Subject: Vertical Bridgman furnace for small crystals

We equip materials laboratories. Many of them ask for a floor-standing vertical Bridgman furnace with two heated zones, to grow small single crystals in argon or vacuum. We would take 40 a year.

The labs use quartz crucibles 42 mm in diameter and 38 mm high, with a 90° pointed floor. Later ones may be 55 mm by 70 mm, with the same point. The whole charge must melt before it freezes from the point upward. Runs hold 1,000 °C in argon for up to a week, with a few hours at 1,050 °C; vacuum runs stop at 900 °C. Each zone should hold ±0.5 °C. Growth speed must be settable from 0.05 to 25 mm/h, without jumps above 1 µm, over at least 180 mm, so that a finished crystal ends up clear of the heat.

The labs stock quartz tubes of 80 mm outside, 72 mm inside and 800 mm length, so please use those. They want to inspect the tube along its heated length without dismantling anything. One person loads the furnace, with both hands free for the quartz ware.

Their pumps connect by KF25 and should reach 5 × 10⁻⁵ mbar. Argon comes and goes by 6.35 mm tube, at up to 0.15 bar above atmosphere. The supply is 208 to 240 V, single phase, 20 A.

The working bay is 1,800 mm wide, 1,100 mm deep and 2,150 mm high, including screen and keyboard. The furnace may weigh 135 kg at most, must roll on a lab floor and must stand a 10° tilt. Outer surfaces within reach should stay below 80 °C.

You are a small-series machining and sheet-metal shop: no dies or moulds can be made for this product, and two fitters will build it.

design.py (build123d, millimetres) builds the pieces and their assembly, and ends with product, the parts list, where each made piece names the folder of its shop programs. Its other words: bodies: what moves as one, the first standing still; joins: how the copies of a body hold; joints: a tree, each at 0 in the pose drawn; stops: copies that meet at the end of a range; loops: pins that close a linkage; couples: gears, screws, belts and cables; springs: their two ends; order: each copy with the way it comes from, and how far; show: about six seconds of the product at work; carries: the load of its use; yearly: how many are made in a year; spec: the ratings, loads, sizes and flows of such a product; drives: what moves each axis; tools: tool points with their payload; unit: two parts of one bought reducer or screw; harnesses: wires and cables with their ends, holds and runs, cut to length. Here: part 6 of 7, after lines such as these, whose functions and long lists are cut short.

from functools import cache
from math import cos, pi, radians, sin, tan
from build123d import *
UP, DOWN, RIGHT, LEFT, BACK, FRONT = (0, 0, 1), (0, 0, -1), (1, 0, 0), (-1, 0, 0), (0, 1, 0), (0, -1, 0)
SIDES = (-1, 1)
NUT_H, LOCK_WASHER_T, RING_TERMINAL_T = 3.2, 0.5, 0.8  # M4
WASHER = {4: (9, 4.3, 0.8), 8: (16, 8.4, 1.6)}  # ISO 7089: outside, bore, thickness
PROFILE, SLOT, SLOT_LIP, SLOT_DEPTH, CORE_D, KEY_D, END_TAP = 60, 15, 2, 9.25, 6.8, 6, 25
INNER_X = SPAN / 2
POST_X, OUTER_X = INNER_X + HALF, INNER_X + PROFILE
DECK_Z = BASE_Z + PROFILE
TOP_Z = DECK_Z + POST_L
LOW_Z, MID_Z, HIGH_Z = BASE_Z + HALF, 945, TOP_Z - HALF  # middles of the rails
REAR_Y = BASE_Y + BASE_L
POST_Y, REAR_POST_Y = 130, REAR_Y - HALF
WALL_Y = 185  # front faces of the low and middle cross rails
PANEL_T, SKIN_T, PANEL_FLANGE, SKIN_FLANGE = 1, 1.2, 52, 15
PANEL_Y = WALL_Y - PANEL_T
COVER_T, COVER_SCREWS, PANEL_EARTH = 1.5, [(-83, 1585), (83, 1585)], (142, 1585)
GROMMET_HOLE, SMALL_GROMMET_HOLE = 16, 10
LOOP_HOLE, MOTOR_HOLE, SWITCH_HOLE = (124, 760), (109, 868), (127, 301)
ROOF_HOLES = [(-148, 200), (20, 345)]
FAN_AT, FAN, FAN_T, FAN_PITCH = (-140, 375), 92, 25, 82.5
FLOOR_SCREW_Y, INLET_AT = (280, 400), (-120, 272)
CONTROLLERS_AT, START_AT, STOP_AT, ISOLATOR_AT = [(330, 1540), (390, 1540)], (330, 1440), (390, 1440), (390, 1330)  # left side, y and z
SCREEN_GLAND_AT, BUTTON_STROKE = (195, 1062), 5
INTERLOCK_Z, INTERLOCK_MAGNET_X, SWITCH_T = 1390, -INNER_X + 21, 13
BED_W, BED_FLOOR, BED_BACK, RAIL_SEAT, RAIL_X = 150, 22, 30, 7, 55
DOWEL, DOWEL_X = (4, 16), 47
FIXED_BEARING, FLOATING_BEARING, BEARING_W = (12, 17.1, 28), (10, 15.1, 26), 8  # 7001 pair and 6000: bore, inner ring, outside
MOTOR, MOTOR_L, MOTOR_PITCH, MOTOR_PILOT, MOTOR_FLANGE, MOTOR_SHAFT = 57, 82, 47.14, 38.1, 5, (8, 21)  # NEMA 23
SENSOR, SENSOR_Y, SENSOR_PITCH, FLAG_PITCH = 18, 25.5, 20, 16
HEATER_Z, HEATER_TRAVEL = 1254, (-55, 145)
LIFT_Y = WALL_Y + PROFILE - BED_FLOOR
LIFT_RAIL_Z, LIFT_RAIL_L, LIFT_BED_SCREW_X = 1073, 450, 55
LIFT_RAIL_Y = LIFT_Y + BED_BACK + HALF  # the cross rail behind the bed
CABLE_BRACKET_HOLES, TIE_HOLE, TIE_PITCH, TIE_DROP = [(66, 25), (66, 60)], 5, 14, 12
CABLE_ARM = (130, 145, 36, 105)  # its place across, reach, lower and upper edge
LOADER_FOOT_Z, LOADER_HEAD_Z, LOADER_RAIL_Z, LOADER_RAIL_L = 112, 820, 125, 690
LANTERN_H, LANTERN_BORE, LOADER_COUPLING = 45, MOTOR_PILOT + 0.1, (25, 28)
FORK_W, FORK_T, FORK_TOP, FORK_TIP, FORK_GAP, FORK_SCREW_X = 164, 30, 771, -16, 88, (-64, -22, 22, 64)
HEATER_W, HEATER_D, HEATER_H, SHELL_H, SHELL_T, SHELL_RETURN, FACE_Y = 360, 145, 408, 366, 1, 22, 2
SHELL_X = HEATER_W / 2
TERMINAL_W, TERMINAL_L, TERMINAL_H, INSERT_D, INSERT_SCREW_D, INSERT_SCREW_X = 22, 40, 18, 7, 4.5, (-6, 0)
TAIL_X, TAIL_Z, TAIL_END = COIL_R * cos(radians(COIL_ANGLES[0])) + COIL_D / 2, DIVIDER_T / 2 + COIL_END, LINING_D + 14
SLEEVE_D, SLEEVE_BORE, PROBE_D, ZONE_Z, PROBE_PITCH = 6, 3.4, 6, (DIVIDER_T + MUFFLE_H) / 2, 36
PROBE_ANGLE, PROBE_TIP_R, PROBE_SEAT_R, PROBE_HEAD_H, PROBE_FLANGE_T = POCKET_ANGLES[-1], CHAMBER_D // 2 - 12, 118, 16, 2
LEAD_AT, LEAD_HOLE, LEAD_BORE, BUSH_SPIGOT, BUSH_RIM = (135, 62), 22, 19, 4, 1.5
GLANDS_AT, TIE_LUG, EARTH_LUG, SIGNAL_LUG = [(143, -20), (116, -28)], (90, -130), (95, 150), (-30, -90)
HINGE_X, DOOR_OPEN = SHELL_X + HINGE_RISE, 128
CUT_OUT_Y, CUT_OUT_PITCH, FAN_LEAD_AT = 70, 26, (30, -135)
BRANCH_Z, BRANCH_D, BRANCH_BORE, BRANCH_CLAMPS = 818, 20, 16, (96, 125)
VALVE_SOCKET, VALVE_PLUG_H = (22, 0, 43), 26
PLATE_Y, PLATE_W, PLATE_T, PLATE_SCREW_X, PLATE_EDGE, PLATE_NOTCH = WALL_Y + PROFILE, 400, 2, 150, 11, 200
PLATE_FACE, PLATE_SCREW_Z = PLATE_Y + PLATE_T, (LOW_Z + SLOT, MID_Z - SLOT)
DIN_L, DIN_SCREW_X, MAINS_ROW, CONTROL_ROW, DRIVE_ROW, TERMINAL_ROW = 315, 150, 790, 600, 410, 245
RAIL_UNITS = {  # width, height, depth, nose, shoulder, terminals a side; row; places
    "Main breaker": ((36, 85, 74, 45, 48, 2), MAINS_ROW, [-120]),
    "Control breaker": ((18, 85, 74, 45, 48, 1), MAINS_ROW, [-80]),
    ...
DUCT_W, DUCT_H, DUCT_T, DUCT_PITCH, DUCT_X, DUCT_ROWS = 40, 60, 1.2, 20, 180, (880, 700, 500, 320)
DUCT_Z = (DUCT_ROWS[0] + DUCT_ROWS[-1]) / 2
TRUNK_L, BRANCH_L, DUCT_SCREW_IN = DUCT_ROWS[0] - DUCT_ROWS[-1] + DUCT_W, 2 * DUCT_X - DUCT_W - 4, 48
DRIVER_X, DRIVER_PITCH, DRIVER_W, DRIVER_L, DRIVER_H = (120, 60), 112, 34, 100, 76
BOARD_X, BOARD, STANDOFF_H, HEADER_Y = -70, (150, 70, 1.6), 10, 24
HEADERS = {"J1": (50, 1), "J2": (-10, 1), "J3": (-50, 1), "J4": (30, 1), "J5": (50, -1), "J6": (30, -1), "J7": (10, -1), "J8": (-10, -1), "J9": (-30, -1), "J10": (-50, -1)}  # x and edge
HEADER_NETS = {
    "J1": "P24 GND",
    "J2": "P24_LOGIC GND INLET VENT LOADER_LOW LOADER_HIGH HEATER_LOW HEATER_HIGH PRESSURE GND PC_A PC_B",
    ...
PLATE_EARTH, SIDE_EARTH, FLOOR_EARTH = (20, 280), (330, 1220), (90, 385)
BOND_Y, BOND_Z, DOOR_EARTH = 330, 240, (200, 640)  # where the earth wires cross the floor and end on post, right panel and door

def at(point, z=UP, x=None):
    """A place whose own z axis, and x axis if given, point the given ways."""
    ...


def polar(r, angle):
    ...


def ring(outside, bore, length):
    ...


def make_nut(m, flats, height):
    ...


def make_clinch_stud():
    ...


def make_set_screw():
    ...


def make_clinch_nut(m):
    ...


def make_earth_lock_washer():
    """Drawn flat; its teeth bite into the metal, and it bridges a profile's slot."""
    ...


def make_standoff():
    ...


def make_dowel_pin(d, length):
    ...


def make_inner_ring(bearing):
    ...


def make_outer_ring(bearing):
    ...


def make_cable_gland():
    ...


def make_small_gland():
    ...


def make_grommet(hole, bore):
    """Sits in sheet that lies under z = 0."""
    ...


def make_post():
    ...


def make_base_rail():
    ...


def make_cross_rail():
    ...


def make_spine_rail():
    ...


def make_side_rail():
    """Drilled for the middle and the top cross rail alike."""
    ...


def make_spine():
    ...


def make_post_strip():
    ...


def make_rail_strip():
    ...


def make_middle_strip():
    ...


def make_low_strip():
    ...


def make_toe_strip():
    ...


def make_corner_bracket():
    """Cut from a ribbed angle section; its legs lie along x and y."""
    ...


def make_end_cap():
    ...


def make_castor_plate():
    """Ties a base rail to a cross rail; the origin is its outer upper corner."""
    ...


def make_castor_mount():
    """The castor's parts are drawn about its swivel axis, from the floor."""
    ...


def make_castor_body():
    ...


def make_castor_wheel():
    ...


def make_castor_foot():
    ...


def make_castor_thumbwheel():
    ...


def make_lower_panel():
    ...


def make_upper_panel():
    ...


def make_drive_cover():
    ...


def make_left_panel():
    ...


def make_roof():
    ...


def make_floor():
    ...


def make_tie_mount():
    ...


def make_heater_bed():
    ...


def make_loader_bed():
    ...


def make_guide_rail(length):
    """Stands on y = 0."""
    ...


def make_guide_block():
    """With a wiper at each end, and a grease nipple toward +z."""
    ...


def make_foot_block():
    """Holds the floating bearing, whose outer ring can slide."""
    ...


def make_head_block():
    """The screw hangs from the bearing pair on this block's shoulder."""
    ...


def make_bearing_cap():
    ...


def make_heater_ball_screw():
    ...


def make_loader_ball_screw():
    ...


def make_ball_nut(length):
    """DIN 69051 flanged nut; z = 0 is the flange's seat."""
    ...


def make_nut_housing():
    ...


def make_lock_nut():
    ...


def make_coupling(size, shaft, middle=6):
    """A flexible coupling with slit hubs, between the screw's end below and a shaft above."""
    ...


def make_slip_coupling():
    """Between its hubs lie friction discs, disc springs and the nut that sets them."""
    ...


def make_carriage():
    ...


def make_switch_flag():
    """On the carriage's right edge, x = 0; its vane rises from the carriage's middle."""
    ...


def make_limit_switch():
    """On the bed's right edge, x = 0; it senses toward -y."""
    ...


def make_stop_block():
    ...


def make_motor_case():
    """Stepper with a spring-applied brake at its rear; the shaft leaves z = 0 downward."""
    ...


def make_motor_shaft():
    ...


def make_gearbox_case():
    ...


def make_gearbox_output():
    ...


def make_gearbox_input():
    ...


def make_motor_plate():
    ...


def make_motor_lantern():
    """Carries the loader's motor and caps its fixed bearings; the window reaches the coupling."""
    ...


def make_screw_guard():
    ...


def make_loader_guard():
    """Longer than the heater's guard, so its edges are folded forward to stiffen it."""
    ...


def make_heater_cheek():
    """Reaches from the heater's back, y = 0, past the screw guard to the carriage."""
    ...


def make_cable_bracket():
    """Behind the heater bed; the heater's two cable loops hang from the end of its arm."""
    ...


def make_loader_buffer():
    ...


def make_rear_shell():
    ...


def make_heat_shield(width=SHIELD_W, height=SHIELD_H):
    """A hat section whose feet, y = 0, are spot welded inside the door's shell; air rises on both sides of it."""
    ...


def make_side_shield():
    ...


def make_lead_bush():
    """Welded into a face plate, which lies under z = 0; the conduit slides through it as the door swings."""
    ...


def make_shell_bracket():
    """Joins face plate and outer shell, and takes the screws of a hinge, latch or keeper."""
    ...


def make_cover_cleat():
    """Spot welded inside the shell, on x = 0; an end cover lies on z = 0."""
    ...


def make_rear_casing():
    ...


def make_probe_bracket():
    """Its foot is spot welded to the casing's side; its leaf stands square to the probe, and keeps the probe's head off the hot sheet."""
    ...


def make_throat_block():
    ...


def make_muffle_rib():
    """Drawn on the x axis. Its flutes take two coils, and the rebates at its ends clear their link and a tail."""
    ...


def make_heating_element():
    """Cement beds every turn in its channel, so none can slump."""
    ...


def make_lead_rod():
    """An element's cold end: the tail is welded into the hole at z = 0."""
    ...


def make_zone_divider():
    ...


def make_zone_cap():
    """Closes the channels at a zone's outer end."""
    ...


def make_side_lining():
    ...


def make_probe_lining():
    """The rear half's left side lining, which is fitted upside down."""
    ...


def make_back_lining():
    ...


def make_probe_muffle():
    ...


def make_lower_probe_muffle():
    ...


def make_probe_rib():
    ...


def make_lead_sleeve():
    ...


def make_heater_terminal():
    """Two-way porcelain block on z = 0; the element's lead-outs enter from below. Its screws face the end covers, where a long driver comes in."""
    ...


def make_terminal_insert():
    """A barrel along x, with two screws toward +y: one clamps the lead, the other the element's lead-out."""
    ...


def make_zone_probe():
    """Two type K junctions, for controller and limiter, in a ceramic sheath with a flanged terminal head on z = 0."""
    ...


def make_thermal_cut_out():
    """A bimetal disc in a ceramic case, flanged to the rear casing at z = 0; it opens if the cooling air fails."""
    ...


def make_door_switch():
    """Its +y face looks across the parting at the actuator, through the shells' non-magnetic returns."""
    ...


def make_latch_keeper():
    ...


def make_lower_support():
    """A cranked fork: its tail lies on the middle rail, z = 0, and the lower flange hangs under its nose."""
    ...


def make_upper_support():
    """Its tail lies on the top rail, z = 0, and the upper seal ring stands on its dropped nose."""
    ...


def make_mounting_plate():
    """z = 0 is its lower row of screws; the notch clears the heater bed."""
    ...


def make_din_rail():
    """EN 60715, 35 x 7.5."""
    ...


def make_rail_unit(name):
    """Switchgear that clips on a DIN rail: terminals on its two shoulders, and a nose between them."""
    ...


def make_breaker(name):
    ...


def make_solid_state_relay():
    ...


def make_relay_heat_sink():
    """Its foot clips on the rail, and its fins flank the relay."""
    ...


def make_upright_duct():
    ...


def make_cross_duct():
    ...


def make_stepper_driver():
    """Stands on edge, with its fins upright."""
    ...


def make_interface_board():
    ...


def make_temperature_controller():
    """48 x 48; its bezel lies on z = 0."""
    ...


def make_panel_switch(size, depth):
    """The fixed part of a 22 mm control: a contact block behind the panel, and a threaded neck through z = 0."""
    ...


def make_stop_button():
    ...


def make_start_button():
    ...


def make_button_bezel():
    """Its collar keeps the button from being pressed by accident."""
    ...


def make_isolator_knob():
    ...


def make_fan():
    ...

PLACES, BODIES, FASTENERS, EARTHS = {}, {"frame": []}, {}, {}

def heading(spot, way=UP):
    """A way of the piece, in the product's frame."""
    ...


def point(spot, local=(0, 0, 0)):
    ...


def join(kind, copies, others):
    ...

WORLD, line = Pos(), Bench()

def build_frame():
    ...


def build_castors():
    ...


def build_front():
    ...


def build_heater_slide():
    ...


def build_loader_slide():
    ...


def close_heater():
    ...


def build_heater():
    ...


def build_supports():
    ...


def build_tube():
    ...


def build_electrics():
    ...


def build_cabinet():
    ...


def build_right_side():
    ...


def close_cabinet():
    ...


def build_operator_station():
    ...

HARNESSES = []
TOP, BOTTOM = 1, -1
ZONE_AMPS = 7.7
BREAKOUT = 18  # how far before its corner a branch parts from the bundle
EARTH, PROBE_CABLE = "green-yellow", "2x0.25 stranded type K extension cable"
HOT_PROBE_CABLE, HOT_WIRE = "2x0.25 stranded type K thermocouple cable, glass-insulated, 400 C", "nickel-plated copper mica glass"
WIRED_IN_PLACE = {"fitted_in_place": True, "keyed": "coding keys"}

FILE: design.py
class Harness:
    """A tree of ways from its first end outward. In the ducts it has its own depth and shift from the middle."""

    def __init__(self, name, depth=0, shift=0):
        self.name, self.y, self.shift, self.inlet = name, PLATE_FACE + depth, shift, None
        self.ends, self.holds, self.onward, self.taps, self.wires, self.cables = {}, {}, {}, {}, [], []

    def lead(self, *stops, free=0, **style):
        """Leads wires over ends, holds and points: dressed by hand, or hanging with a free length."""
        for a, b in zip(stops, stops[1:]):
            self.onward.setdefault(a, []).append((b, (free, style if free else {"dressed": True, **style})))

    def end(self, name, copy, local, out, by="ferrule", row=None, **more):
        """An end, given in its piece's own frame."""
        spot = place_of(copy)
        self.ends[name] = {"on": copy, "by": by, "at": point(spot, local), "out": heading(spot, out), **({"row": heading(spot, row)} if row else {}), **more}
        return name

    def earth(self, name, out):
        stud, spot = EARTHS[name]
        self.ends[name] = {"on": stud, "by": "ring M4", "at": point(spot), "out": out, "row": heading(spot)}
        return name

    def hold(self, where, along, **kind):
        name = f"h{len(self.holds) + 1}"
        self.holds[name] = {**kind, "at": where, "along": along}
        return name

    def gland(self, copy):
        return self.hold(point(place_of(copy), (0, 0, 12)), heading(place_of(copy)), by=copy)

    def tie(self, host, where, out, along, d, body=None):
        """Sticks a tie mount on the host, for a bundle of diameter d."""
        spot = at(where, out, Vector(along).cross(Vector(out)))
        mount = line.fit("Tie mount", spot, UP, 10, body)
        join("glue", mount, [host])
        return self.tie_on(mount[0], d)

    def tie_on(self, mount, d):
        return self.hold(point(place_of(mount), (0, 0, 5.6 + d / 2)), heading(place_of(mount), BACK), tie=mount)

    def tap(self, name, x, z, side, *approach):
        """An end on the mounting plate is served by the duct above or below it."""
        duct = min((row for row in DUCT_ROWS if (row - z) * side > 0), key=lambda row: abs(row - z)) + self.shift
        self.taps.setdefault(duct, []).append((x, [(x, self.y, duct - 0.1 * side), *approach, name]))

    def device(self, name, copy, side, x=0, depth=None, by="ferrule", row=RIGHT, **more):
        piece = copy.rsplit("-", 1)[0]
        height = RAIL_UNITS[piece][0][1] if piece in RAIL_UNITS else DRIVER_L
        self.end(name, copy, (-x, side * height / 2, depth or self.y - PLATE_FACE), (0, side, 0), by, row, **more)
        self.tap(name, *self.ends[name]["at"][::2], side)

    def header(self, ref):
        x, side = BOARD_X - HEADERS[ref][0], HEADERS[ref][1]
        self.ends[ref] = {"board": "Interface board-1", "ref": ref, **WIRED_IN_PLACE}
        self.tap(ref, x, DRIVE_ROW, side, (x, PLATE_FACE + 56, DRIVE_ROW + side * HEADER_Y))

    def ducted(self, side, *entry, z=DUCT_ROWS[0] + 50):
        """Leads over the entry into the left or right upright duct, at height z."""
        self.inlet = side, side * DUCT_X + self.shift, z
        self.lead(*entry, (self.inlet[1], self.y, z))

    def fill_ducts(self, side, x, z):
        """Down the upright duct, and along the cross ducts to the taps."""
        rows = sorted(self.taps, reverse=True)
        self.lead(*[(x, self.y, h) for h in (z, *[row + 30 for row in rows if row + 30 < z])])
        for row in rows:
            forks = sorted({(u + side * BREAKOUT, self.y, row) for u, _ in self.taps[row]}, reverse=side > 0)
            self.lead(*([(x, self.y, row + 30)] if row + 30 < z else []), (x, self.y, row), *forks)
            for u, way in self.taps[row]:
                self.lead((u + side * BREAKOUT, self.y, row), *way)

    def round_plate(self, row, d, x=INNER_X - 10):
        """From the gap behind the lower panel, round the plate's right edge, into the ducts. Gives the tie where this begins."""
        z = row + self.shift
        tie = self.tie("Mounting plate-1", (DUCT_X, PLATE_Y, z), FRONT, RIGHT, d)
        self.ducted(1, tie, (x, self.holds[tie]["at"][1], z), (x, self.y, z), z=z)
        return tie

    def wire(self, size, amps, **nets):
        """Each net runs from pin to pin of its list."""
        for net, pins in nets.items():
            for chain in pins.split(", "):
                self.wires += [[net, a, b, size, amps] for a, b in zip(chain.split(), chain.split()[1:])]

    def cable(self, kind, d, start, stop, nets, amps, first=1, colours=("brown", "blue", "black", "white", "grey", "pink", "red", "violet", "orange", "green"), from_pin=1):
        cores = [[net, str(k + from_pin), str(k + first), colours[k], amps] for k, net in enumerate(nets.split())]
        self.cables.append({"kind": kind, "d": d, "from": start, "to": stop, "cores": cores})

    def runs(self, start, name):
        """The runs from one hold to the next; where ways part, a breakout is tied."""
        for stop, (free, style) in self.onward.get(start, []):
            points = []
            while not isinstance(stop, str) and len(self.onward[stop]) == 1:
                points, stop = [*points, stop], self.onward[stop][0][0]
            path = [Vector(p) for p in (self.where(name), *points, self.where(stop))]
            corners = [p for p, a, b in zip(points, path, path[2:]) if (Vector(p) - a).get_angle(b - Vector(p)) > 2]
            label = stop if isinstance(stop, str) else self.hold(stop, heading(WORLD, path[-1] - path[-2]))
            yield {"via": [name, free, *corners, label], **style, **duct_along(path)}
            yield from self.runs(stop, label)

    def where(self, stop):
        return {**self.ends, **self.holds}[stop].get("at", (BOARD_X, PLATE_FACE, DRIVE_ROW)) if isinstance(stop, str) else stop

    def lay(self, after):
        if self.inlet:
            self.fill_ducts(*self.inlet)
        reached = {stop for onward in self.onward.values() for stop, _ in onward}
        runs = [run for root in self.onward if root not in reached for run in self.runs(root, root)]
        HARNESSES.append({"name": self.name, "after": after, "ends": self.ends, "holds": self.holds, "runs": runs, "wires": self.wires, "cables": self.cables})


def duct_along(path):
    """The duct that holds the longest stretch of a way that is led through the ducts."""
    steps = [a + (b - a).normalized() * k for a, b in zip(path, path[1:]) for k in range(0, int((b - a).length), 3)]
    inside = [p for p in steps if 0 < p.Y - PLATE_FACE < DUCT_H and abs(p.Z - DUCT_Z) < TRUNK_L / 2]
    shares = {f"Upright duct-{k}": sum(abs(p.X - s * DUCT_X) < DUCT_W / 2 for p in inside) for k, s in enumerate(SIDES, 1)}
    shares |= {f"Cross duct-{k}": sum(abs(p.Z - z) < DUCT_W / 2 and abs(p.X) < BRANCH_L / 2 for p in inside) for k, z in enumerate(DUCT_ROWS, 1)}
    return {"in": max(shares, key=shares.get)} if sum(shares.values()) > len(steps) / 2 else {}


def place_of(copy):
    piece, number = copy.rsplit("-", 1)
    return PLACES[piece][int(number) - 1]


def last_mount():
    return f"Tie mount-{len(PLACES['Tie mount'])}"


def wire_mains():
    h, (x, y) = Harness("Cord"), INLET_AT
    h.ends["wall"] = {"by": "open", "at": (x, REAR_Y + 20, 60), "out": FRONT}
    h.end("XT", "Mains terminal-1", (0, -24, y - PLATE_FACE), FRONT, row=RIGHT, pitch=8)
    gland = h.gland("Cord gland-1")
    h.lead("wall", (x, y + 40, 60), gland, free=305)
    h.lead(gland, "XT", free=74)
    h.cable("3x4 cable", 10, "wall", "XT", "L N PE", 16, colours=("brown", "blue", EARTH))
    h.lay("Gland nut-1")

    h = Harness("Mains", 26)
    for name, copy, side, pitch in (("XT", "Mains terminal-1", TOP, 8), ("XE", "Earth bar-1", TOP, 7), ("Q1in", "Main breaker-1", TOP, 18), ("Q1out", "Main breaker-1", BOTTOM, 18),
                                    ("Q2in", "Control breaker-1", TOP, 8), ("Q2out", "Control breaker-1", BOTTOM, 8), ("K1in", "Contactor-1", TOP, 18),
                                    ("G1", "Power supply-1", TOP, 7)):
        h.device(name, copy, side, -10 if name == "XE" else 0, pitch=pitch)
    h.tap(h.earth("plate", UP), *PLATE_EARTH, TOP)
    tie, fork = h.tie("Left panel-1", (-OUTER_X, SIDE_EARTH[0], 1100), RIGHT, UP, 12), (-298, SIDE_EARTH[0], 1150)
    h.lead(tie, fork, (-280, ISOLATOR_AT[0], 1250), h.end("Q0", "Isolator-1", (0, -24, -31), FRONT, row=RIGHT, pitch=11), cover="sleeve")
    h.lead(fork, h.earth("side", DOWN))
    h.ducted(-1, tie, (-298, SIDE_EARTH[0], 1060), (-DUCT_X, h.y, 980))
    h.wire("4 mm2 brown", 16, L="XT.1 Q0.1", L1="Q0.2 Q1in.1", L2="Q1out.1 K1in.1 Q2in.1")
    h.wire("4 mm2 blue", 16, N="XT.2 Q0.3", N1="Q0.4 Q1in.2", N2="Q1out.2 K1in.2")
    h.wire("1.5 mm2 brown", 1, L4="Q2out.1 G1.1")
    h.wire("1.5 mm2 blue", 1, N2="Q1out.2 G1.2")
    h.wire(f"4 mm2 {EARTH}", 0, PE="XT.3 XE.1, XE.2 plate.1, XE.3 side.1")
    h.wire(f"1.5 mm2 {EARTH}", 0, PE="XE.4 G1.3")
    h.lay(last_mount())


def wire_zone_feeds():
    """From the contactor over each zone's breaker to its relay, in the ducts below and above their row."""
    h = Harness("Zone feeds")

    def terminal(name, piece, k, side, depth):
        h.end(name, f"{piece}-{k}", (0, side * RAIL_UNITS[piece][0][1] / 2, depth), (0, side, 0))
        return name, (*h.where(name)[:2], DUCT_ROWS[side == BOTTOM])

    feed, first, second = (terminal(*end, BOTTOM, 26) for end in (("K1", "Contactor", 1), ("Q3in", "Zone breaker", 1), ("Q4in", "Zone breaker", 2)))
    fork = (first[1][0] - BREAKOUT, *first[1][1:])
    h.lead(*feed, fork, *first[::-1])
    h.lead(fork, *second[::-1])
    for k, depth in ((1, 32), (2, 40)):
        h.lead(*terminal(f"Q{k + 2}out", "Zone breaker", k, TOP, depth), *terminal(f"V{k}", "Solid state relay", k, TOP, depth)[::-1])
    h.wire("4 mm2 brown", 16, L3="K1.1 Q3in.1 Q4in.1")
    h.wire("1.5 mm2 brown", ZONE_AMPS, L_UPPER="Q3out.1 V1.1", L_LOWER="Q4out.1 V2.1")
    h.lay(last_mount())


def wire_bonding(door_mount):
    h, level = Harness("Bonding", 16), DECK_Z + SKIN_T
    first, second = (h.tie("Floor-1", (x, BOND_Y, level), UP, RIGHT, 9) for x in (0, 160))
    low, high = (h.tie("Post-4", (INNER_X, REAR_POST_Y, z), LEFT, UP, 4) for z in (290, 430))
    bar = h.end("XE", "Earth bar-1", (0, -24, 16), FRONT, row=RIGHT, pitch=7)
    x, z, door = h.where(bar)[0], h.where(first)[2], h.tie_on(door_mount, 4)
    forks = (FLOOR_EARTH[0] - 25, BOND_Y, z), (210, BOND_Y, z), (238, 425, z)
    h.lead(bar, (x, h.y, z), (x, BOND_Y, z), first, forks[0], second, forks[1], (238, BOND_Y, z), forks[2], (238, 474, z), low, high)
    h.lead(forks[0], (FLOOR_EARTH[0], BOND_Y, z), h.earth("floor", FRONT))
    for fork, name in ((forks[1], "right"), (forks[2], "frame")):
        h.lead(fork, (*h.where(h.earth(name, DOWN))[:2], z), name)
    h.lead(high, (205, 450, 505), door, free=230)
    h.lead(door, h.earth("rear", DOWN), free=64)
    h.wire(f"4 mm2 {EARTH}", 0, PE="XE.1 floor.1, XE.2 right.1, XE.3 frame.1, XE.4 rear.1")
    h.lay(last_mount())


def wire_control():
    h = Harness("Control", 44)
    for ref in ("J1", "J2", "J3", "J4"):
        h.header(ref)
    for name, copy, side, x in (("G1", "Power supply-1", BOTTOM, 0), ("io", "Logic controller-1", BOTTOM, -20), ("state", "Logic controller-1", TOP, 0), ("bus", "Logic controller-1", TOP, -40),
                                ("K2", "Drive relay-1", BOTTOM, 0), ("K1", "Contactor-1", BOTTOM, -20), ("V1", "Solid state relay-1", BOTTOM, 0), ("V2", "Solid state relay-2", BOTTOM, 0),
                                ("K1hold", "Contactor-1", TOP, -20), ("K2hold", "Drive relay-1", TOP, 0)):
        h.device(name, copy, side, x, pitch=4)
    for k in (1, 2):
        h.device(f"pulse{k}", "Logic controller-1", BOTTOM, DUCT_PITCH * k, pitch=4)
        h.device(f"D{k}", f"Stepper driver-{k}", TOP, by="pluggable 3.81 7", row=UP, **WIRED_IN_PLACE)
    for name, copy in (("T1", "Temperature controller-1"), ("T2", "Temperature controller-2"), ("T3", "Temperature limiter-1")):
        h.end(name, copy, (0, -12, -80), DOWN, row=RIGHT, pitch=5)
    low, high = (h.tie("Left panel-1", (-OUTER_X, 270, z), RIGHT, UP, 10) for z in (1110, 1330))
    forks = (-299.5, 270, 1370), (-195, 305, 1528), (-195, 346, 1528)
    h.lead(low, high, forks[0], (-299.5, 270, 1410), (-195, 270, 1490), (-195, 270, 1528), *forks[1:], (-195, CONTROLLERS_AT[1][0], 1528), "T2")
    h.lead(forks[1], (-195, CONTROLLERS_AT[0][0], 1528), "T1")
    h.lead(forks[2], (-195, 362, 1528), (-195, 362, h.where("T3")[2]), (-195, *h.where("T3")[1:]), "T3")
    start, stop = (h.end(name, copy, (0, -16, -28), FRONT, row=RIGHT, pitch=7) for name, copy in (("S2", "Start switch-1"), ("S1", "Stop switch-1")))
    x, interlock = h.where(start)[0], h.end("B5", "Cabinet switch-1", (0, -8, SWITCH_T / 2), FRONT, "lead")
    risers = {name: (x, h.where(name)[1] - BREAKOUT, INTERLOCK_Z) for name in (start, stop)}
    h.lead(forks[0], (-299, 271, INTERLOCK_Z), (x, 296, INTERLOCK_Z), *risers.values(), (x, 385, INTERLOCK_Z), (h.where(interlock)[0], 420, INTERLOCK_Z), interlock)
    for name, fork in risers.items():
        h.lead(fork, (x, fork[1] + BREAKOUT, INTERLOCK_Z), name)
    rail = h.tie("Side rail-1", (-INNER_X, 280, MID_Z + SLOT), RIGHT, UP, 10)
    h.ducted(-1, low, (-299.5, 270, 1075), (-239.5, 280, 1000), rail, (-239.5, 280, 935), z=930)
    rail = h.tie("Side rail-2", (INNER_X, 280, MID_Z + SLOT), LEFT, UP, 6)
    build_right_side()
    stop = h.end("S3", "Stop switch-2", (0, -16, -28), FRONT, row=RIGHT, pitch=7)
    x, below = h.where(rail)[0], (*h.where(stop)[:2], 1005)
    h.tap(stop, DUCT_X, MID_Z, BOTTOM, (DUCT_X, h.y, 918), (x, 280, 918), rail, (x, 280, below[2]), below)
    h.wire("0.75 mm2 red", 6, P24="G1.1 J1.1")
    h.wire("0.75 mm2 black", 6, GND="G1.2 J1.2")
    h.wire("0.5 mm2 red", 3, P24_DRIVE="J3.1 K2.3", P24_MOTORS="K2.4 D1.1 D2.1")
    h.wire("0.5 mm2 red", 0.1, P24_MOTORS="K2.4 state.3")
    h.wire("0.5 mm2 black", 3, GND="J3.2 D2.2 D1.2")
    h.wire("0.5 mm2 black", 0.4, GND="J3.3 K2.2, J3.4 K1.2")
    h.wire("0.5 mm2 orange", 0.2, DRIVES_OK="S1.3 S2.1 K2hold.1", DRIVES_ON="S2.2 K2hold.2 K2.1 state.1",
           ALARM_1="T1.7 T2.7", ALARM_2="T2.8 T3.3", HEAT_OK="T3.4 S2.3 K1hold.1", HEAT_ON="S2.4 K1hold.2 K1.1 state.2")
    for a, b in (("J2", "io"), ("J4", "T1"), ("T1", "T2"), ("T2", "T3")):
        h.cable("2x0.25 cable", 3.5, a, b, "P24_LOGIC GND", 0.4)
    for a, b, nets in (("J4", "S3", "P24_LOGIC P24_LOGIC"), ("S3", "B5", "FREE_1 FREE_2"), ("B5", "S1", "SHUT_1 SHUT_2")):
        h.cable("2x0.25 cable", 3.5, a, b, nets, 0.2, from_pin=3)  # each switch closes 1 to 3 and 2 to 4
    h.cable("10x0.14 cable, twisted pairs", 5.6, "J2", "io", HEADER_NETS["J2"].split(maxsplit=2)[2], 0.02, 3, from_pin=3)
    for k, source, pin in ((1, "bus", 1), (2, "T1", 5)):
        h.cable("2x0.14 cable, twisted pair", 3.2, source, f"T{k}", "BUS_A BUS_B", 0.02, 5, from_pin=pin)
        h.cable("2x0.14 cable", 3.2, f"T{k}", f"V{k}", f"FIRE_{k} FIRE_{k}_RETURN", 0.02, from_pin=3)
        h.cable("5x0.14 cable", 4.2, f"pulse{k}", f"D{k}", f"STEP_{k} DIR_{k} ENABLE_{k} FAULT_{k} GND", 0.02, 3)
    h.lay("@right side")


def loop_tie(h, side, d):
    """Where one of the heater's loops hangs from the cable bracket."""
    x, reach, _, high = CABLE_ARM
    where = point(place_of("Cable bracket-1"), (x - PLATE_T / 2 + side * (PLATE_T + d) / 2, reach, high - TIE_DROP))
    return h.hold(where, UP, tie="Cable bracket-1"), where


def wire_heater_power():
    h, ties, mouths, (gland_x, gland_z) = Harness("Heater power", 12), [], [], GLANDS_AT[0]
    for k, (name, shell) in enumerate((("heater", "Rear shell-1"), ("door", "Door shell-1"))):
        def p(x, y, z):
            return tuple(point(place_of(shell), (x, y, -z if k else z)))

        far, near = (h.end(f"{name}_{which}", f"Heater terminal-{2 * k + n}", (-TERMINAL_W / 2, 0, TERMINAL_H / 2), LEFT, row=(0, 1 if k else -1, 0), pitch=2 * TAIL_Z, after=f"Heater terminal-{2 * k + n}")
                     for n, which in ((1, "far"), (2, "near")))
        ties.append(h.hold(p(153.5, TIE_LUG[0] + 1, TIE_LUG[1]), UP, tie=f"Cover cleat-{11 * k + 9}"))  # a stainless tie
        mouths.append(p(142, 63, 45))
        low, high = p(118, 105, -70), p(118, 105, -50)
        h.lead(ties[k], p(153.5, TIE_LUG[0] + 1, -175), p(118, 105, -175), low, p(112, 120, 0), near)
        h.lead(low, high, p(110, 129, 32), p(50, 129, 32), p(0, 120, 0), far)
        slack = [] if k else [p(125, 108, -35), p(168, 128, -60), p(168, 128, 20), p(125, 128, 60), p(168, 110, 95)]
        h.lead(high, *(slack or [p(165, 115, 20)]), h.earth(name, DOWN))
        if not k:
            h.lead(high, p(gland_x, 100, gland_z), "inner")
    arc = [(HINGE_X + u, v, HEATER_Z + LEAD_AT[1]) for u, v in (polar(HINGE_X - LEAD_AT[0], 180 + DOOR_OPEN * n / 4) for n in range(5))]
    h.lead(ties[0], mouths[0], *arc, mouths[1], ties[1], free=562, cover="white conduit 10")  # PTFE

    gland, (hanger, (x, y, z)) = h.gland("Cable gland-1"), loop_tie(h, 1, 9)
    high, low = (h.tie("Upper panel-1", (DUCT_X, WALL_Y, height), BACK, UP, 9) for height in (1450, 1120))
    h.ends["inner"] = {"by": "strip", "at": (gland_x, 120, HEATER_Z + gland_z), "along": BACK, "body": "heater"}
    h.ends["outer"] = {"by": "strip", "at": (DUCT_X, h.y, 825), "along": DOWN}
    h.lead("inner", gland, free=37)
    h.lead(gland, (x, 260, 1225), (x, 370, 1290), hanger, free=540)
    h.lead(hanger, (150, y - 50, z + 80), (170, 240, z + 30), high, free=400)
    h.lead(high, low, free=330)
    h.lead(low, (DUCT_X, h.y, 970), "outer", free=309)
    h.cable(f"5x1.5 {HOT_WIRE} flex cable", 8.8, "outer", "inner", "UPPER N3 LOWER N3 PE", ZONE_AMPS, colours=("brown", "blue", "black", "grey", EARTH))
    for name, copy, u, depth in (("V1", "Solid state relay-1", 0, 34), ("V2", "Solid state relay-2", 0, 34), ("K1", "Contactor-1", 20, 18)):
        h.device(name, copy, BOTTOM, u, depth)
    h.device("XE", "Earth bar-1", TOP, 10, 16)
    h.ducted(1, "outer", z=800)
    h.wire(f"1.5 mm2 {HOT_WIRE} brown", ZONE_AMPS, UPPER="V1.1 outer.1, inner.1 heater_far.1")
    h.wire(f"1.5 mm2 {HOT_WIRE} black", ZONE_AMPS, LOWER="V2.1 outer.3, inner.3 heater_far.2")
    h.wire(f"1.5 mm2 {HOT_WIRE} white", ZONE_AMPS, UPPER_LINK="heater_near.1 door_near.1", LOWER_LINK="heater_near.2 door_near.2")
    h.wire(f"1.5 mm2 {HOT_WIRE} blue", ZONE_AMPS, N3="door_far.1 inner.2, outer.2 K1.1")
    h.wire(f"1.5 mm2 {HOT_WIRE} grey", ZONE_AMPS, N3="door_far.2 inner.4, outer.4 K1.2")
    h.wire(f"1.5 mm2 {HOT_WIRE} {EARTH}", 0, PE="XE.1 outer.5, inner.5 heater.1 door.1")
    h.lay(last_mount())

    h = Harness("Panel earth", 12, 12)
    h.device("XE", "Earth bar-1", TOP, 28, 16)
    high, low = (h.tie("Upper panel-1", (DUCT_X + 30, WALL_Y, height), BACK, UP, 4) for height in (1420, 1090))
    h.lead(h.earth("front", RIGHT), (DUCT_X + 30, 192, PANEL_EARTH[1]), high, low)
    h.ducted(1, low, (DUCT_X + 30, 193, 1060), (DUCT_X + h.shift, h.y, 1000))
    h.wire(f"4 mm2 {EARTH}", 0, PE="XE.1 front.1")
    h.lay(last_mount())


def wire_heater_signals():
    h, (gland_x, gland_z) = Harness("Heater signals"), GLANDS_AT[1]
    gland, (hanger, (x, y, z)), fork = h.gland("Cable gland-2"), loop_tie(h, -1, 9), (gland_x, 132, HEATER_Z + gland_z)
    back, corner, level = HEATER_D - 14, 28 - SHELL_X, HEATER_Z + SIGNAL_LUG[1] + 4.5  # along the cool outer shell
    lug = h.hold((SIGNAL_LUG[0], back, level), LEFT, tie="Cover cleat-11", after="Door switch-1")  # a stainless tie
    (fan_x, fan_z), to_fan, to_switch = FAN_LEAD_AT, (FAN_LEAD_AT[0] + BREAKOUT, back, level), (corner + 40, back, level)
    risers = [(corner, back, HEATER_Z + height - BREAKOUT) for height in (-ZONE_Z, 0, ZONE_Z)]
    h.lead(gland, fork, (gland_x, 120, fork[2]), (gland_x, 125, level), to_fan, lug, to_switch, (corner, back, level), *risers)
    switch = h.end("B3", "Door switch-1", (0, -13, 7), FRONT, "lead")
    h.lead(to_switch, (-166, 124, level), (-168, 50, level), (h.where(switch)[0], 50, h.where(switch)[2]), switch)
    h.lead(to_fan, (fan_x, back, level), *[(fan_x, v, HEATER_Z + fan_z) for v in (128, HEATER_D + FAN_T - 8)], h.end("fan", "Shell fan-1", (fan_x, -FAN / 2, 8), FRONT, "spade 2.8", RIGHT, pitch=6))
    cut_out = h.end("B4", "Thermal cut-out-1", (0, 8, 10), BACK, "spade 4.8", RIGHT, pitch=8)
    h.lead(risers[1], (corner, back, HEATER_Z), (h.where(cut_out)[0], 120, HEATER_Z), cut_out)
    for k, riser in enumerate(risers[::2], 1):
        probe = h.end(f"B{k}", f"Zone probe-{k}", (0, 0, PROBE_HEAD_H), UP, "screw", RIGHT, pitch=3)
        bend = tuple(point(place_of(f"Zone probe-{k}"), (0, 0, PROBE_HEAD_H + 36)))
        h.lead(riser, (corner, back, bend[2]), bend, probe)
        h.end(f"T{k}", f"Temperature controller-{k}", (-10, 12, -80), DOWN, "screw", RIGHT, pitch=5)
        h.cable(HOT_PROBE_CABLE, 3, probe, f"T{3 - k}", f"ZONE_{3 - k}_PLUS ZONE_{3 - k}_MINUS", 0, colours=("green", "white"))
        limiter = h.end(f"T3_{k}", "Temperature limiter-1", (10 * SIDES[k - 1], 12, -80), DOWN, "screw", RIGHT, pitch=5)
        h.cable(HOT_PROBE_CABLE, 3, limiter, probe, f"LIMIT_{3 - k}_PLUS LIMIT_{3 - k}_MINUS", 0, 3, ("green", "white"))
    h.lead(gland, (x, 260, 1215), (x, 370, 1285), hanger, free=540, cover="braid")
    ties = [h.tie("Cross rail-1", (u, LIFT_RAIL_Y, TOP_Z - PROFILE), DOWN, RIGHT, 8) for u in (30, -110)]
    fork = (-170, 340, 1635)
    h.lead(hanger, (x, y, z + 60), (80, LIFT_RAIL_Y, 1675), *ties, (-170, LIFT_RAIL_Y, 1675), (-170, 340, 1670), fork)
    for name in ("T1", "T2", "T3_1", "T3_2", *[h.end(name, f"Temperature controller-{k}", (12, 12, -80), DOWN) for k, name in ((1, "alarm"), (2, "supply"))]):
        h.lead(fork, (-175, *h.ends[name]["at"][1:]), name)
    h.lead(fork, (-170, *STOP_AT), h.end("S1", "Stop switch-1", (0, 0, -45), DOWN))
    h.wire("0.5 mm2 PTFE orange", 0.2, STOP_OK="S1.1 B3.1", DOOR_OK="B3.2 B4.1", CASING_OK="B4.2 alarm.1")
    h.wire("0.5 mm2 PTFE red", 0.17, P24_LOGIC="supply.1 fan.1")
    h.wire("0.5 mm2 PTFE black", 0.17, GND="supply.2 fan.2")
    h.lay(last_mount())


def motor_cable(h, k, local, out):
    h.device("driver", f"Stepper driver-{k}", BOTTOM, by="pluggable 3.81 6", row=UP, **WIRED_IN_PLACE)
    h.cable("6x0.5 cable", 6.5, "motor", "driver", " ".join(f"M{k}_{core}" for core in ("A1", "A2", "B1", "B2", "BRAKE", "BRAKE_RETURN")), 2.8)
    return h.end("motor", f"Motor case-{k}", local, out, "lead")


def field_cable(h, name, ref, first=1, amps=0.02, d=3.5):
    """Two cores to a pair of a header's pins."""
    if ref not in h.ends:
        h.header(ref)
    h.cable("2x0.25 cable", d, name, ref, " ".join(HEADER_NETS[ref].split()[first - 1:first + 1]), amps, first)
    return name


def valve_plug(h, k):
    return h.end("valve", f"Valve plug-{k}", (24, 0, VALVE_PLUG_H / 2), RIGHT, "screw", on=f"Solenoid coil-{k}", drawn=f"Valve plug-{k}")


def wire_roof():
    h, (x, y) = Harness("Heater motor", 28, -13), ROOF_HOLES[1]
    first = h.tie("Cross rail-1", (160, LIFT_RAIL_Y, TOP_Z - PROFILE), DOWN, RIGHT, 9)
    ties = [h.tie("Upper panel-1", (232, WALL_Y, z), BACK, UP, 10) for z in (1615, 1470, 1325, 1180)]
    h.lead(motor_cable(h, 2, (0, MOTOR / 2, 45), BACK), (x / 2, 320, 1850), (x, y, 1780), (x, y, 1720), (60, 315, 1672), first, free=410, cover="grey spiral")
    h.lead(first, (208, 262, 1668), (230, 205, 1650), ties[0], free=148)
    h.lead(*ties, free=145)
    h.ducted(1, ties[-1], (232, 196, 1110), (DUCT_X + h.shift, h.y, 1000))
    h.lay(last_mount())

    h = Harness("Fan", 54, 8)
    ties = [h.tie("Cross rail-1", (-200, LIFT_RAIL_Y, TOP_Z - PROFILE), DOWN, BACK, 4), *[h.tie("Upper panel-1", (-200, WALL_Y, z), BACK, UP, 4) for z in (1620, 1370, 1120)]]
    fan = field_cable(h, h.end("fan", "Fan-1", (-FAN / 2, -30, 8), LEFT, "lead"), "J10", amps=0.13)
    h.ducted(-1, fan, (-205, 345, 1727), (-200, 345, 1676), ties[0], (-200, 193, 1676), *ties[1:], (-200, 193, 1080), (h.shift - DUCT_X, h.y, 985))
    h.lay(last_mount())

    h, (x, y) = Harness("Inlet valve", 54, -2), ROOF_HOLES[0]
    ties = [h.tie("Upper panel-1", (x, WALL_Y, z), BACK, UP, 5) for z in (1660, 1390, 1120)]
    h.lead(field_cable(h, valve_plug(h, 2), "J6", amps=0.21, d=5), (-86, 85, 1866), (-84, 112, 1822), (-98, 150, 1808), (-128, 185, 1788), (x, y, TOP_Z), ties[0], cover="grey spiral")
    h.ducted(-1, *ties, (x, 193, 1080), (h.shift - DUCT_X, h.y, 1000))
    h.lay(last_mount())


def limit_switch(h, k, ref, out):
    return field_cable(h, h.end(f"B{k}", f"Limit switch-{k}", (SENSOR / 2, 20, 18 * out[2]), out, "lead"), ref, 3 - 2 * (k % 2), d=3)


def wire_limits():
    h, back = Harness("Heater limits", 54, 10), LIFT_Y + BED_BACK
    high, low = (h.tie("Heater bed-1", (58, back, z), BACK, UP, 5) for z in (1290, 1090))
    h.lead(limit_switch(h, 4, "J9", DOWN), (84, 243, 1360), (82, 262, 1340), (58, 261, 1315), high, low)
    h.lead(low, (58, 261, 1115), (82, 262, 1140), (84, 243, 1160), limit_switch(h, 3, "J9", DOWN))
    h.ducted(1, low, (58, 261, 1055), (DUCT_X + h.shift, h.y, 980))
    h.lay(last_mount())

    h, (x, z), y = Harness("Loader limits", 54, 0), SWITCH_HOLE, PANEL_Y - 7
    fork = (x, PANEL_Y - 6, z)
    h.lead(h.round_plate(DUCT_ROWS[3], 6, PLATE_W / 2 + 15), (x, 236, z), fork, (x, y - 22, z), (90, y - 3, 304), h.tie_on("Tie mount-2", 3), (86, y, 400), (96, y, 470), h.tie_on("Tie mount-1", 3), (80, y, 610),
           limit_switch(h, 2, "J8", DOWN))
    h.lead(fork, (x, y - 18, z), (x, y, z - 33), h.tie_on("Tie mount-3", 3), (x, y, 240), (84, 174, 232), limit_switch(h, 1, "J8", UP))
    h.lay(last_mount())


def wire_loader():
    h, (x, z) = Harness("Loader motor", 35, -6), MOTOR_HOLE
    grommet, fork = h.hold((x, PANEL_Y, z), BACK, by="Grommet-2"), h.hold((x, PANEL_Y - 16, z), FRONT)
    h.lead(h.round_plate(DUCT_ROWS[0], 9), (x + 15, 225, z + 5), grommet, free=108)
    h.lead(grommet, fork, free=16)
    h.lead(fork, (x - 5, 135, z + 15), (65, 140, 925), motor_cable(h, 1, (MOTOR / 2, 0, 45), RIGHT), free=138, cover="grey spiral")
    switch = h.end("B6", "Clamp switch-1", (SENSOR / 2, 20, -18), DOWN, "lead")
    h.lead(fork, (x, 150, z - 6), (85, 110, 842), (*h.where(switch)[:2], 842), switch)
    h.device("input", "Logic controller-1", TOP, 20, pitch=4)
    h.cable("2x0.25 cable", 3, switch, "input", "P24_LOGIC CLAMP_OPEN", 0.02)
    h.lay(last_mount())

    h, (x, z) = Harness("Closure", 46, -10), LOOP_HOLE
    h.device("input", "Logic controller-1", TOP, 40, by="screw", pitch=4)
    h.cable(PROBE_CABLE, 3, h.end("probe", "Probe plug-1", (4, -6.5, 16), (1, -1, 1), "screw"), "input", "CRUCIBLE_PLUS CRUCIBLE_MINUS", 0, colours=("green", "white"))
    valve, sensor = field_cable(h, valve_plug(h, 1), "J7", amps=0.21), field_cable(h, h.end("sensor", "Pressure transmitter-1", (0, 0, 60), UP, "lead"), "J7", 3)
    grommet, knot = h.hold((x, PANEL_Y, z), BACK, by="Grommet-1"), h.hold((x + 10, 36, 740), (-0.15, 0, 1))
    tie = h.tie("Loader fork-1", (FORK_W / 2, 6, FORK_TOP - FORK_T / 2), RIGHT, FRONT, 3.5, "loader")
    h.lead(h.round_plate(DUCT_ROWS[1], 7), (x, 236, DUCT_ROWS[1] + h.shift), (x, 236, z), grommet)
    h.lead(grommet, (x, 140, z - 40), (x + 4, 150, 520), (x + 14, 90, 435), (x + 24, 30, 520), knot, free=750, cover="grey spiral")
    h.lead(knot, (x + 7.3, 36, 758), (300, 0, 775), (300, 0, BRANCH_Z), sensor)
    h.lead(knot, (x + 7.6, 36, 756), (90, 36, 756), tie, (90, -26, 756), (55, -30, 775), (12, -45, 775), valve)
    h.lead(knot, (x + 6.7, 36, 762), (100, -32, 778), (60, -32, 755), (30, -6, 705), "probe")
    h.lay(last_mount())

def wire_screen():
    h, (y, z) = Harness("Screen", 54, -10), SCREEN_GLAND_AT
    h.header("J5")
    h.cable("4x0.5 cable, twisted pairs", 6, h.end("PC", "Touch PC-1", (60, 0, -85), BACK, "pluggable 3.81 4", RIGHT), "J5", HEADER_NETS["J5"], 1.1)
    link, forearm = (h.hold(point(place_of(copy), local), heading(place_of(copy), RIGHT), tie=copy) for copy, local in (("Arm link-1", (80, -21.6, 6)), ("Forearm-1", (70, -16.6, 24))))
    gland = h.gland("Small gland-1")
    h.lead(gland, (-370, 175, 1100), link, free=215)
    h.lead(link, (-455, 70, 1340), forearm, free=255)
    h.lead(forearm, (-610, 50, 1355), (-585, 40, 1322), "PC", free=210)
    h.ducted(-1, gland, h.tie("Upper panel-1", (-234, WALL_Y, z), BACK, RIGHT, 8.8), (-208, y, z), (h.shift - DUCT_X, h.y, z - 30))
    h.lay(last_mount())


build_frame()
build_castors()
build_front()
build_loader_slide()
build_supports()
build_heater_slide()
build_electrics()
build_cabinet()
build_heater()
wire_heater_power()
wire_heater_signals()
close_heater()
build_tube()
build_operator_station()
wire_mains()
wire_zone_feeds()
wire_roof()
wire_limits()
wire_loader()
wire_screen()
wire_control()
close_cabinet()

if __name__ == "__main__":
    assembly = Compound(children=[
        *[spot * make_cross_rail() for spot in PLACES["Cross rail"]],  # Cross rail
        *[spot * make_base_rail() for spot in PLACES["Base rail"]],  # Base rail
        *[spot * make_post() for spot in PLACES["Post"]],  # Post
        *[spot * make_side_rail() for spot in PLACES["Side rail"]],  # Side rail
        *[spot * make_spine_rail() for spot in PLACES["Spine rail"]],  # Spine rail
        *[spot * make_spine() for spot in PLACES["Spine"]],  # Spine
        *[spot * make_end_cap() for spot in PLACES["End cap"]],  # End cap
        *[spot * make_castor_plate() for spot in PLACES["Castor plate"]],  # Castor plate
        *[spot * make_castor_mount() for spot in PLACES["Castor mount"]],  # Castor mount
        *[spot * make_castor_body() for spot in PLACES["Castor body"]],  # Castor body
        *[spot * make_castor_foot() for spot in PLACES["Castor foot"]],  # Castor foot
        *[spot * make_castor_thumbwheel() for spot in PLACES["Castor thumbwheel"]],  # Castor thumbwheel
        *[spot * make_castor_wheel() for spot in PLACES["Castor wheel"]],  # Castor wheel
        PLACES["Lower panel"][0] * make_lower_panel(),  # Lower panel-1
        PLACES["Upper panel"][0] * make_upper_panel(),  # Upper panel-1
        *[spot * make_clinch_nut(4) for spot in PLACES["Clinch nut M4"]],  # Clinch nut M4
        *[spot * make_clinch_nut(5) for spot in PLACES["Clinch nut M5"]],  # Clinch nut M5
        *[spot * make_earth_lock_washer() for spot in PLACES["Earth lock washer"]],  # Earth lock washer
        *[spot * ring(*WASHER[4]) for spot in PLACES["Washer M4"]],  # Washer M4
        *[spot * ring(*WASHER[8]) for spot in PLACES["Washer M8"]],  # Washer M8
        *[spot * make_clinch_stud() for spot in PLACES["Earth stud"]],  # Earth stud
        PLACES["Set screw"][0] * make_set_screw(),  # Set screw-1
        *[spot * make_nut(4, 7, NUT_H) for spot in PLACES["Nut M4"]],  # Nut M4
        *[spot * make_grommet(GROMMET_HOLE, 9) for spot in PLACES["Grommet"]],  # Grommet
        PLACES["Small grommet"][0] * make_grommet(SMALL_GROMMET_HOLE, 7),  # Small grommet-1
        *[spot * make_tie_mount() for spot in PLACES["Tie mount"]],  # Tie mount
        *[spot * make_corner_bracket() for spot in PLACES["Corner bracket"]],  # Corner bracket
        *[spot * make_rail_strip() for spot in PLACES["Rail strip"]],  # Rail strip
        *[spot * make_middle_strip() for spot in PLACES["Middle strip"]],  # Middle strip
        *[spot * make_post_strip() for spot in PLACES["Post strip"]],  # Post strip
        *[spot * make_toe_strip() for spot in PLACES["Toe strip"]],  # Toe strip
        *[spot * make_low_strip() for spot in PLACES["Low strip"]],  # Low strip
        PLACES["Loader bed"][0] * make_loader_bed(),  # Loader bed-1
        *[spot * make_guide_rail(LOADER_RAIL_L) for spot in PLACES["Loader rail"]],  # Loader rail
        *[spot * make_guide_block() for spot in PLACES["Guide block"]],  # Guide block
        *[spot * make_foot_block() for spot in PLACES["Foot block"]],  # Foot block
        *[spot * make_dowel_pin(*DOWEL) for spot in PLACES["Dowel"]],  # Dowel
        *[spot * make_outer_ring(FLOATING_BEARING) for spot in PLACES["Floating bearing outer"]],  # Floating bearing outer
        *[spot * make_inner_ring(FLOATING_BEARING) for spot in PLACES["Floating bearing inner"]],  # Floating bearing inner
        PLACES["Loader ball screw"][0] * make_loader_ball_screw(),  # Loader ball screw-1
        PLACES["Loader ball nut"][0] * make_ball_nut(57),  # Loader ball nut-1
        *[spot * make_nut_housing() for spot in PLACES["Nut housing"]],  # Nut housing
        *[spot * make_head_block() for spot in PLACES["Head block"]],  # Head block
        *[spot * make_outer_ring(FIXED_BEARING) for spot in PLACES["Fixed bearing outer"]],  # Fixed bearing outer
        *[spot * make_inner_ring(FIXED_BEARING) for spot in PLACES["Fixed bearing inner"]],  # Fixed bearing inner
        *[spot * make_lock_nut() for spot in PLACES["Lock nut"]],  # Lock nut
        *[spot * make_carriage() for spot in PLACES["Carriage"]],  # Carriage
        *[spot * make_switch_flag() for spot in PLACES["Switch flag"]],  # Switch flag
        *[spot * make_limit_switch() for spot in PLACES["Limit switch"]],  # Limit switch
        PLACES["Motor lantern"][0] * make_motor_lantern(),  # Motor lantern-1
        PLACES["Loader coupling"][0] * make_coupling(LOADER_COUPLING, MOTOR_SHAFT[0]),  # Loader coupling-1
        *[spot * make_motor_case() for spot in PLACES["Motor case"]],  # Motor case
        *[spot * make_motor_shaft() for spot in PLACES["Motor shaft"]],  # Motor shaft
        PLACES["Loader buffer"][0] * make_loader_buffer(),  # Loader buffer-1
        PLACES["Loader guard"][0] * make_loader_guard(),  # Loader guard-1
        PLACES["Lower support"][0] * make_lower_support(),  # Lower support-1
        PLACES["Upper support"][0] * make_upper_support(),  # Upper support-1
        PLACES["Heater bed"][0] * make_heater_bed(),  # Heater bed-1
        *[spot * make_guide_rail(LIFT_RAIL_L) for spot in PLACES["Heater rail"]],  # Heater rail
        PLACES["Heater ball screw"][0] * make_heater_ball_screw(),  # Heater ball screw-1
        PLACES["Heater ball nut"][0] * make_ball_nut(50),  # Heater ball nut-1
        PLACES["Bearing cap"][0] * make_bearing_cap(),  # Bearing cap-1
        *[spot * make_stop_block() for spot in PLACES["Stop block"]],  # Stop block
        PLACES["Heater coupling"][0] * make_slip_coupling(),  # Heater coupling-1
        PLACES["Screw guard"][0] * make_screw_guard(),  # Screw guard-1
        PLACES["Cable bracket"][0] * make_cable_bracket(),  # Cable bracket-1
        PLACES["Motor plate"][0] * make_motor_plate(),  # Motor plate-1
        PLACES["Gearbox case"][0] * make_gearbox_case(),  # Gearbox case-1
        PLACES["Gearbox output"][0] * make_gearbox_output(),  # Gearbox output-1
        PLACES["Gearbox input"][0] * make_gearbox_input(),  # Gearbox input-1
        PLACES["Drive cover"][0] * make_drive_cover(),  # Drive cover-1
        *[spot * make_heater_cheek() for spot in PLACES["Heater cheek"]],  # Heater cheek
        PLACES["Mounting plate"][0] * make_mounting_plate(),  # Mounting plate-1
        *[spot * make_standoff() for spot in PLACES["Standoff"]],  # Standoff
        *[spot * make_din_rail() for spot in PLACES["DIN rail"]],  # DIN rail
        PLACES["Main breaker"][0] * make_breaker("Main breaker"),  # Main breaker-1
        PLACES["Control breaker"][0] * make_breaker("Control breaker"),  # Control breaker-1
        *[spot * make_breaker("Zone breaker") for spot in PLACES["Zone breaker"]],  # Zone breaker
        PLACES["Contactor"][0] * make_rail_unit("Contactor"),  # Contactor-1
        *[spot * make_solid_state_relay() for spot in PLACES["Solid state relay"]],  # Solid state relay
        *[spot * make_relay_heat_sink() for spot in PLACES["Relay heat sink"]],  # Relay heat sink
        PLACES["Power supply"][0] * make_rail_unit("Power supply"),  # Power supply-1
        PLACES["Logic controller"][0] * make_rail_unit("Logic controller"),  # Logic controller-1
        PLACES["Drive relay"][0] * make_rail_unit("Drive relay"),  # Drive relay-1
        PLACES["Mains terminal"][0] * make_rail_unit("Mains terminal"),  # Mains terminal-1
        PLACES["Earth bar"][0] * make_rail_unit("Earth bar"),  # Earth bar-1
        *[spot * make_stepper_driver() for spot in PLACES["Stepper driver"]],  # Stepper driver
        PLACES["Interface board"][0] * make_interface_board(),  # Interface board-1
        *[spot * make_upright_duct() for spot in PLACES["Upright duct"]],  # Upright duct
        *[spot * make_cross_duct() for spot in PLACES["Cross duct"]],  # Cross duct
        PLACES["Floor"][0] * make_floor(),  # Floor-1
        *[spot * make_cable_gland() for spot in PLACES["Cable gland"]],  # Cable gland
        PLACES["Cord gland"][0] * make_cable_gland(),  # Cord gland-1
        *[spot * make_nut(16, 20, 4) for spot in PLACES["Gland nut"]],  # Gland nut
        PLACES["Roof"][0] * make_roof(),  # Roof-1
        PLACES["Fan"][0] * make_fan(),  # Fan-1
        PLACES["Left panel"][0] * make_left_panel(),  # Left panel-1
        *[spot * make_temperature_controller() for spot in PLACES["Temperature controller"]],  # Temperature controller
        PLACES["Temperature limiter"][0] * make_temperature_controller(),  # Temperature limiter-1
        PLACES["Start switch"][0] * make_panel_switch(32, 45),  # Start switch-1
        PLACES["Button bezel"][0] * make_button_bezel(),  # Button bezel-1
        PLACES["Start button"][0] * make_start_button(),  # Start button-1
        *[spot * make_panel_switch(32, 45) for spot in PLACES["Stop switch"]],  # Stop switch
        *[spot * ring(50, 22, 3) for spot in PLACES["Bezel nut"]],  # Bezel nut
        *[spot * make_stop_button() for spot in PLACES["Stop button"]],  # Stop button
        PLACES["Isolator"][0] * make_panel_switch(48, 60),  # Isolator-1
        PLACES["Isolator knob"][0] * make_isolator_knob(),  # Isolator knob-1
        *[spot * make_small_gland() for spot in PLACES["Small gland"]],  # Small gland
        *[spot * make_nut(12, 15, 4) for spot in PLACES["Small gland nut"]],  # Small gland nut
        PLACES["Rear shell"][0] * make_rear_shell(),  # Rear shell-1
        *[spot * make_cover_cleat() for spot in PLACES["Cover cleat"]],  # Cover cleat
        *[spot * make_shell_bracket() for spot in PLACES["Shell bracket"]],  # Shell bracket
        *[spot * make_latch_keeper() for spot in PLACES["Latch keeper"]],  # Latch keeper
        PLACES["Door switch"][0] * make_door_switch(),  # Door switch-1
        *[spot * make_zone_divider() for spot in PLACES["Zone divider"]],  # Zone divider
        *[spot * make_zone_cap() for spot in PLACES["Zone cap"]],  # Zone cap
        PLACES["Probe muffle"][0] * make_probe_muffle(),  # Probe muffle-1
        PLACES["Lower probe muffle"][0] * make_lower_probe_muffle(),  # Lower probe muffle-1
        *[spot * make_muffle_rib() for spot in PLACES["Muffle rib"]],  # Muffle rib
        *[spot * make_probe_rib() for spot in PLACES["Probe rib"]],  # Probe rib
        *[spot * make_heating_element() for spot in PLACES["Heating element"]],  # Heating element
        *[spot * make_side_lining() for spot in PLACES["Side lining"]],  # Side lining
        PLACES["Probe lining"][0] * make_probe_lining(),  # Probe lining-1
        *[spot * make_back_lining() for spot in PLACES["Back lining"]],  # Back lining
        *[spot * make_throat_block() for spot in PLACES["Throat block"]],  # Throat block
        PLACES["Rear casing"][0] * make_rear_casing(),  # Rear casing-1
        *[spot * make_lead_bush() for spot in PLACES["Lead bush"]],  # Lead bush
        PLACES["Thermal cut-out"][0] * make_thermal_cut_out(),  # Thermal cut-out-1
        PLACES["Shell fan"][0] * make_fan(),  # Shell fan-1
        PLACES["Shell grommet"][0] * make_grommet(SMALL_GROMMET_HOLE, 4),  # Shell grommet-1
        PLACES["Heat shield"][0] * make_heat_shield(),  # Heat shield-1
        PLACES["Side shield"][0] * make_side_shield(),  # Side shield-1
        *[spot * make_lead_rod() for spot in PLACES["Lead rod"]],  # Lead rod
        *[spot * make_lead_sleeve() for spot in PLACES["Lead sleeve"]],  # Lead sleeve
        *[spot * make_heater_terminal() for spot in PLACES["Heater terminal"]],  # Heater terminal
        *[spot * make_terminal_insert() for spot in PLACES["Terminal insert"]],  # Terminal insert
        *[spot * make_zone_probe() for spot in PLACES["Zone probe"]],  # Zone probe
        *[spot * make_probe_bracket() for spot in PLACES["Probe bracket"]],  # Probe bracket
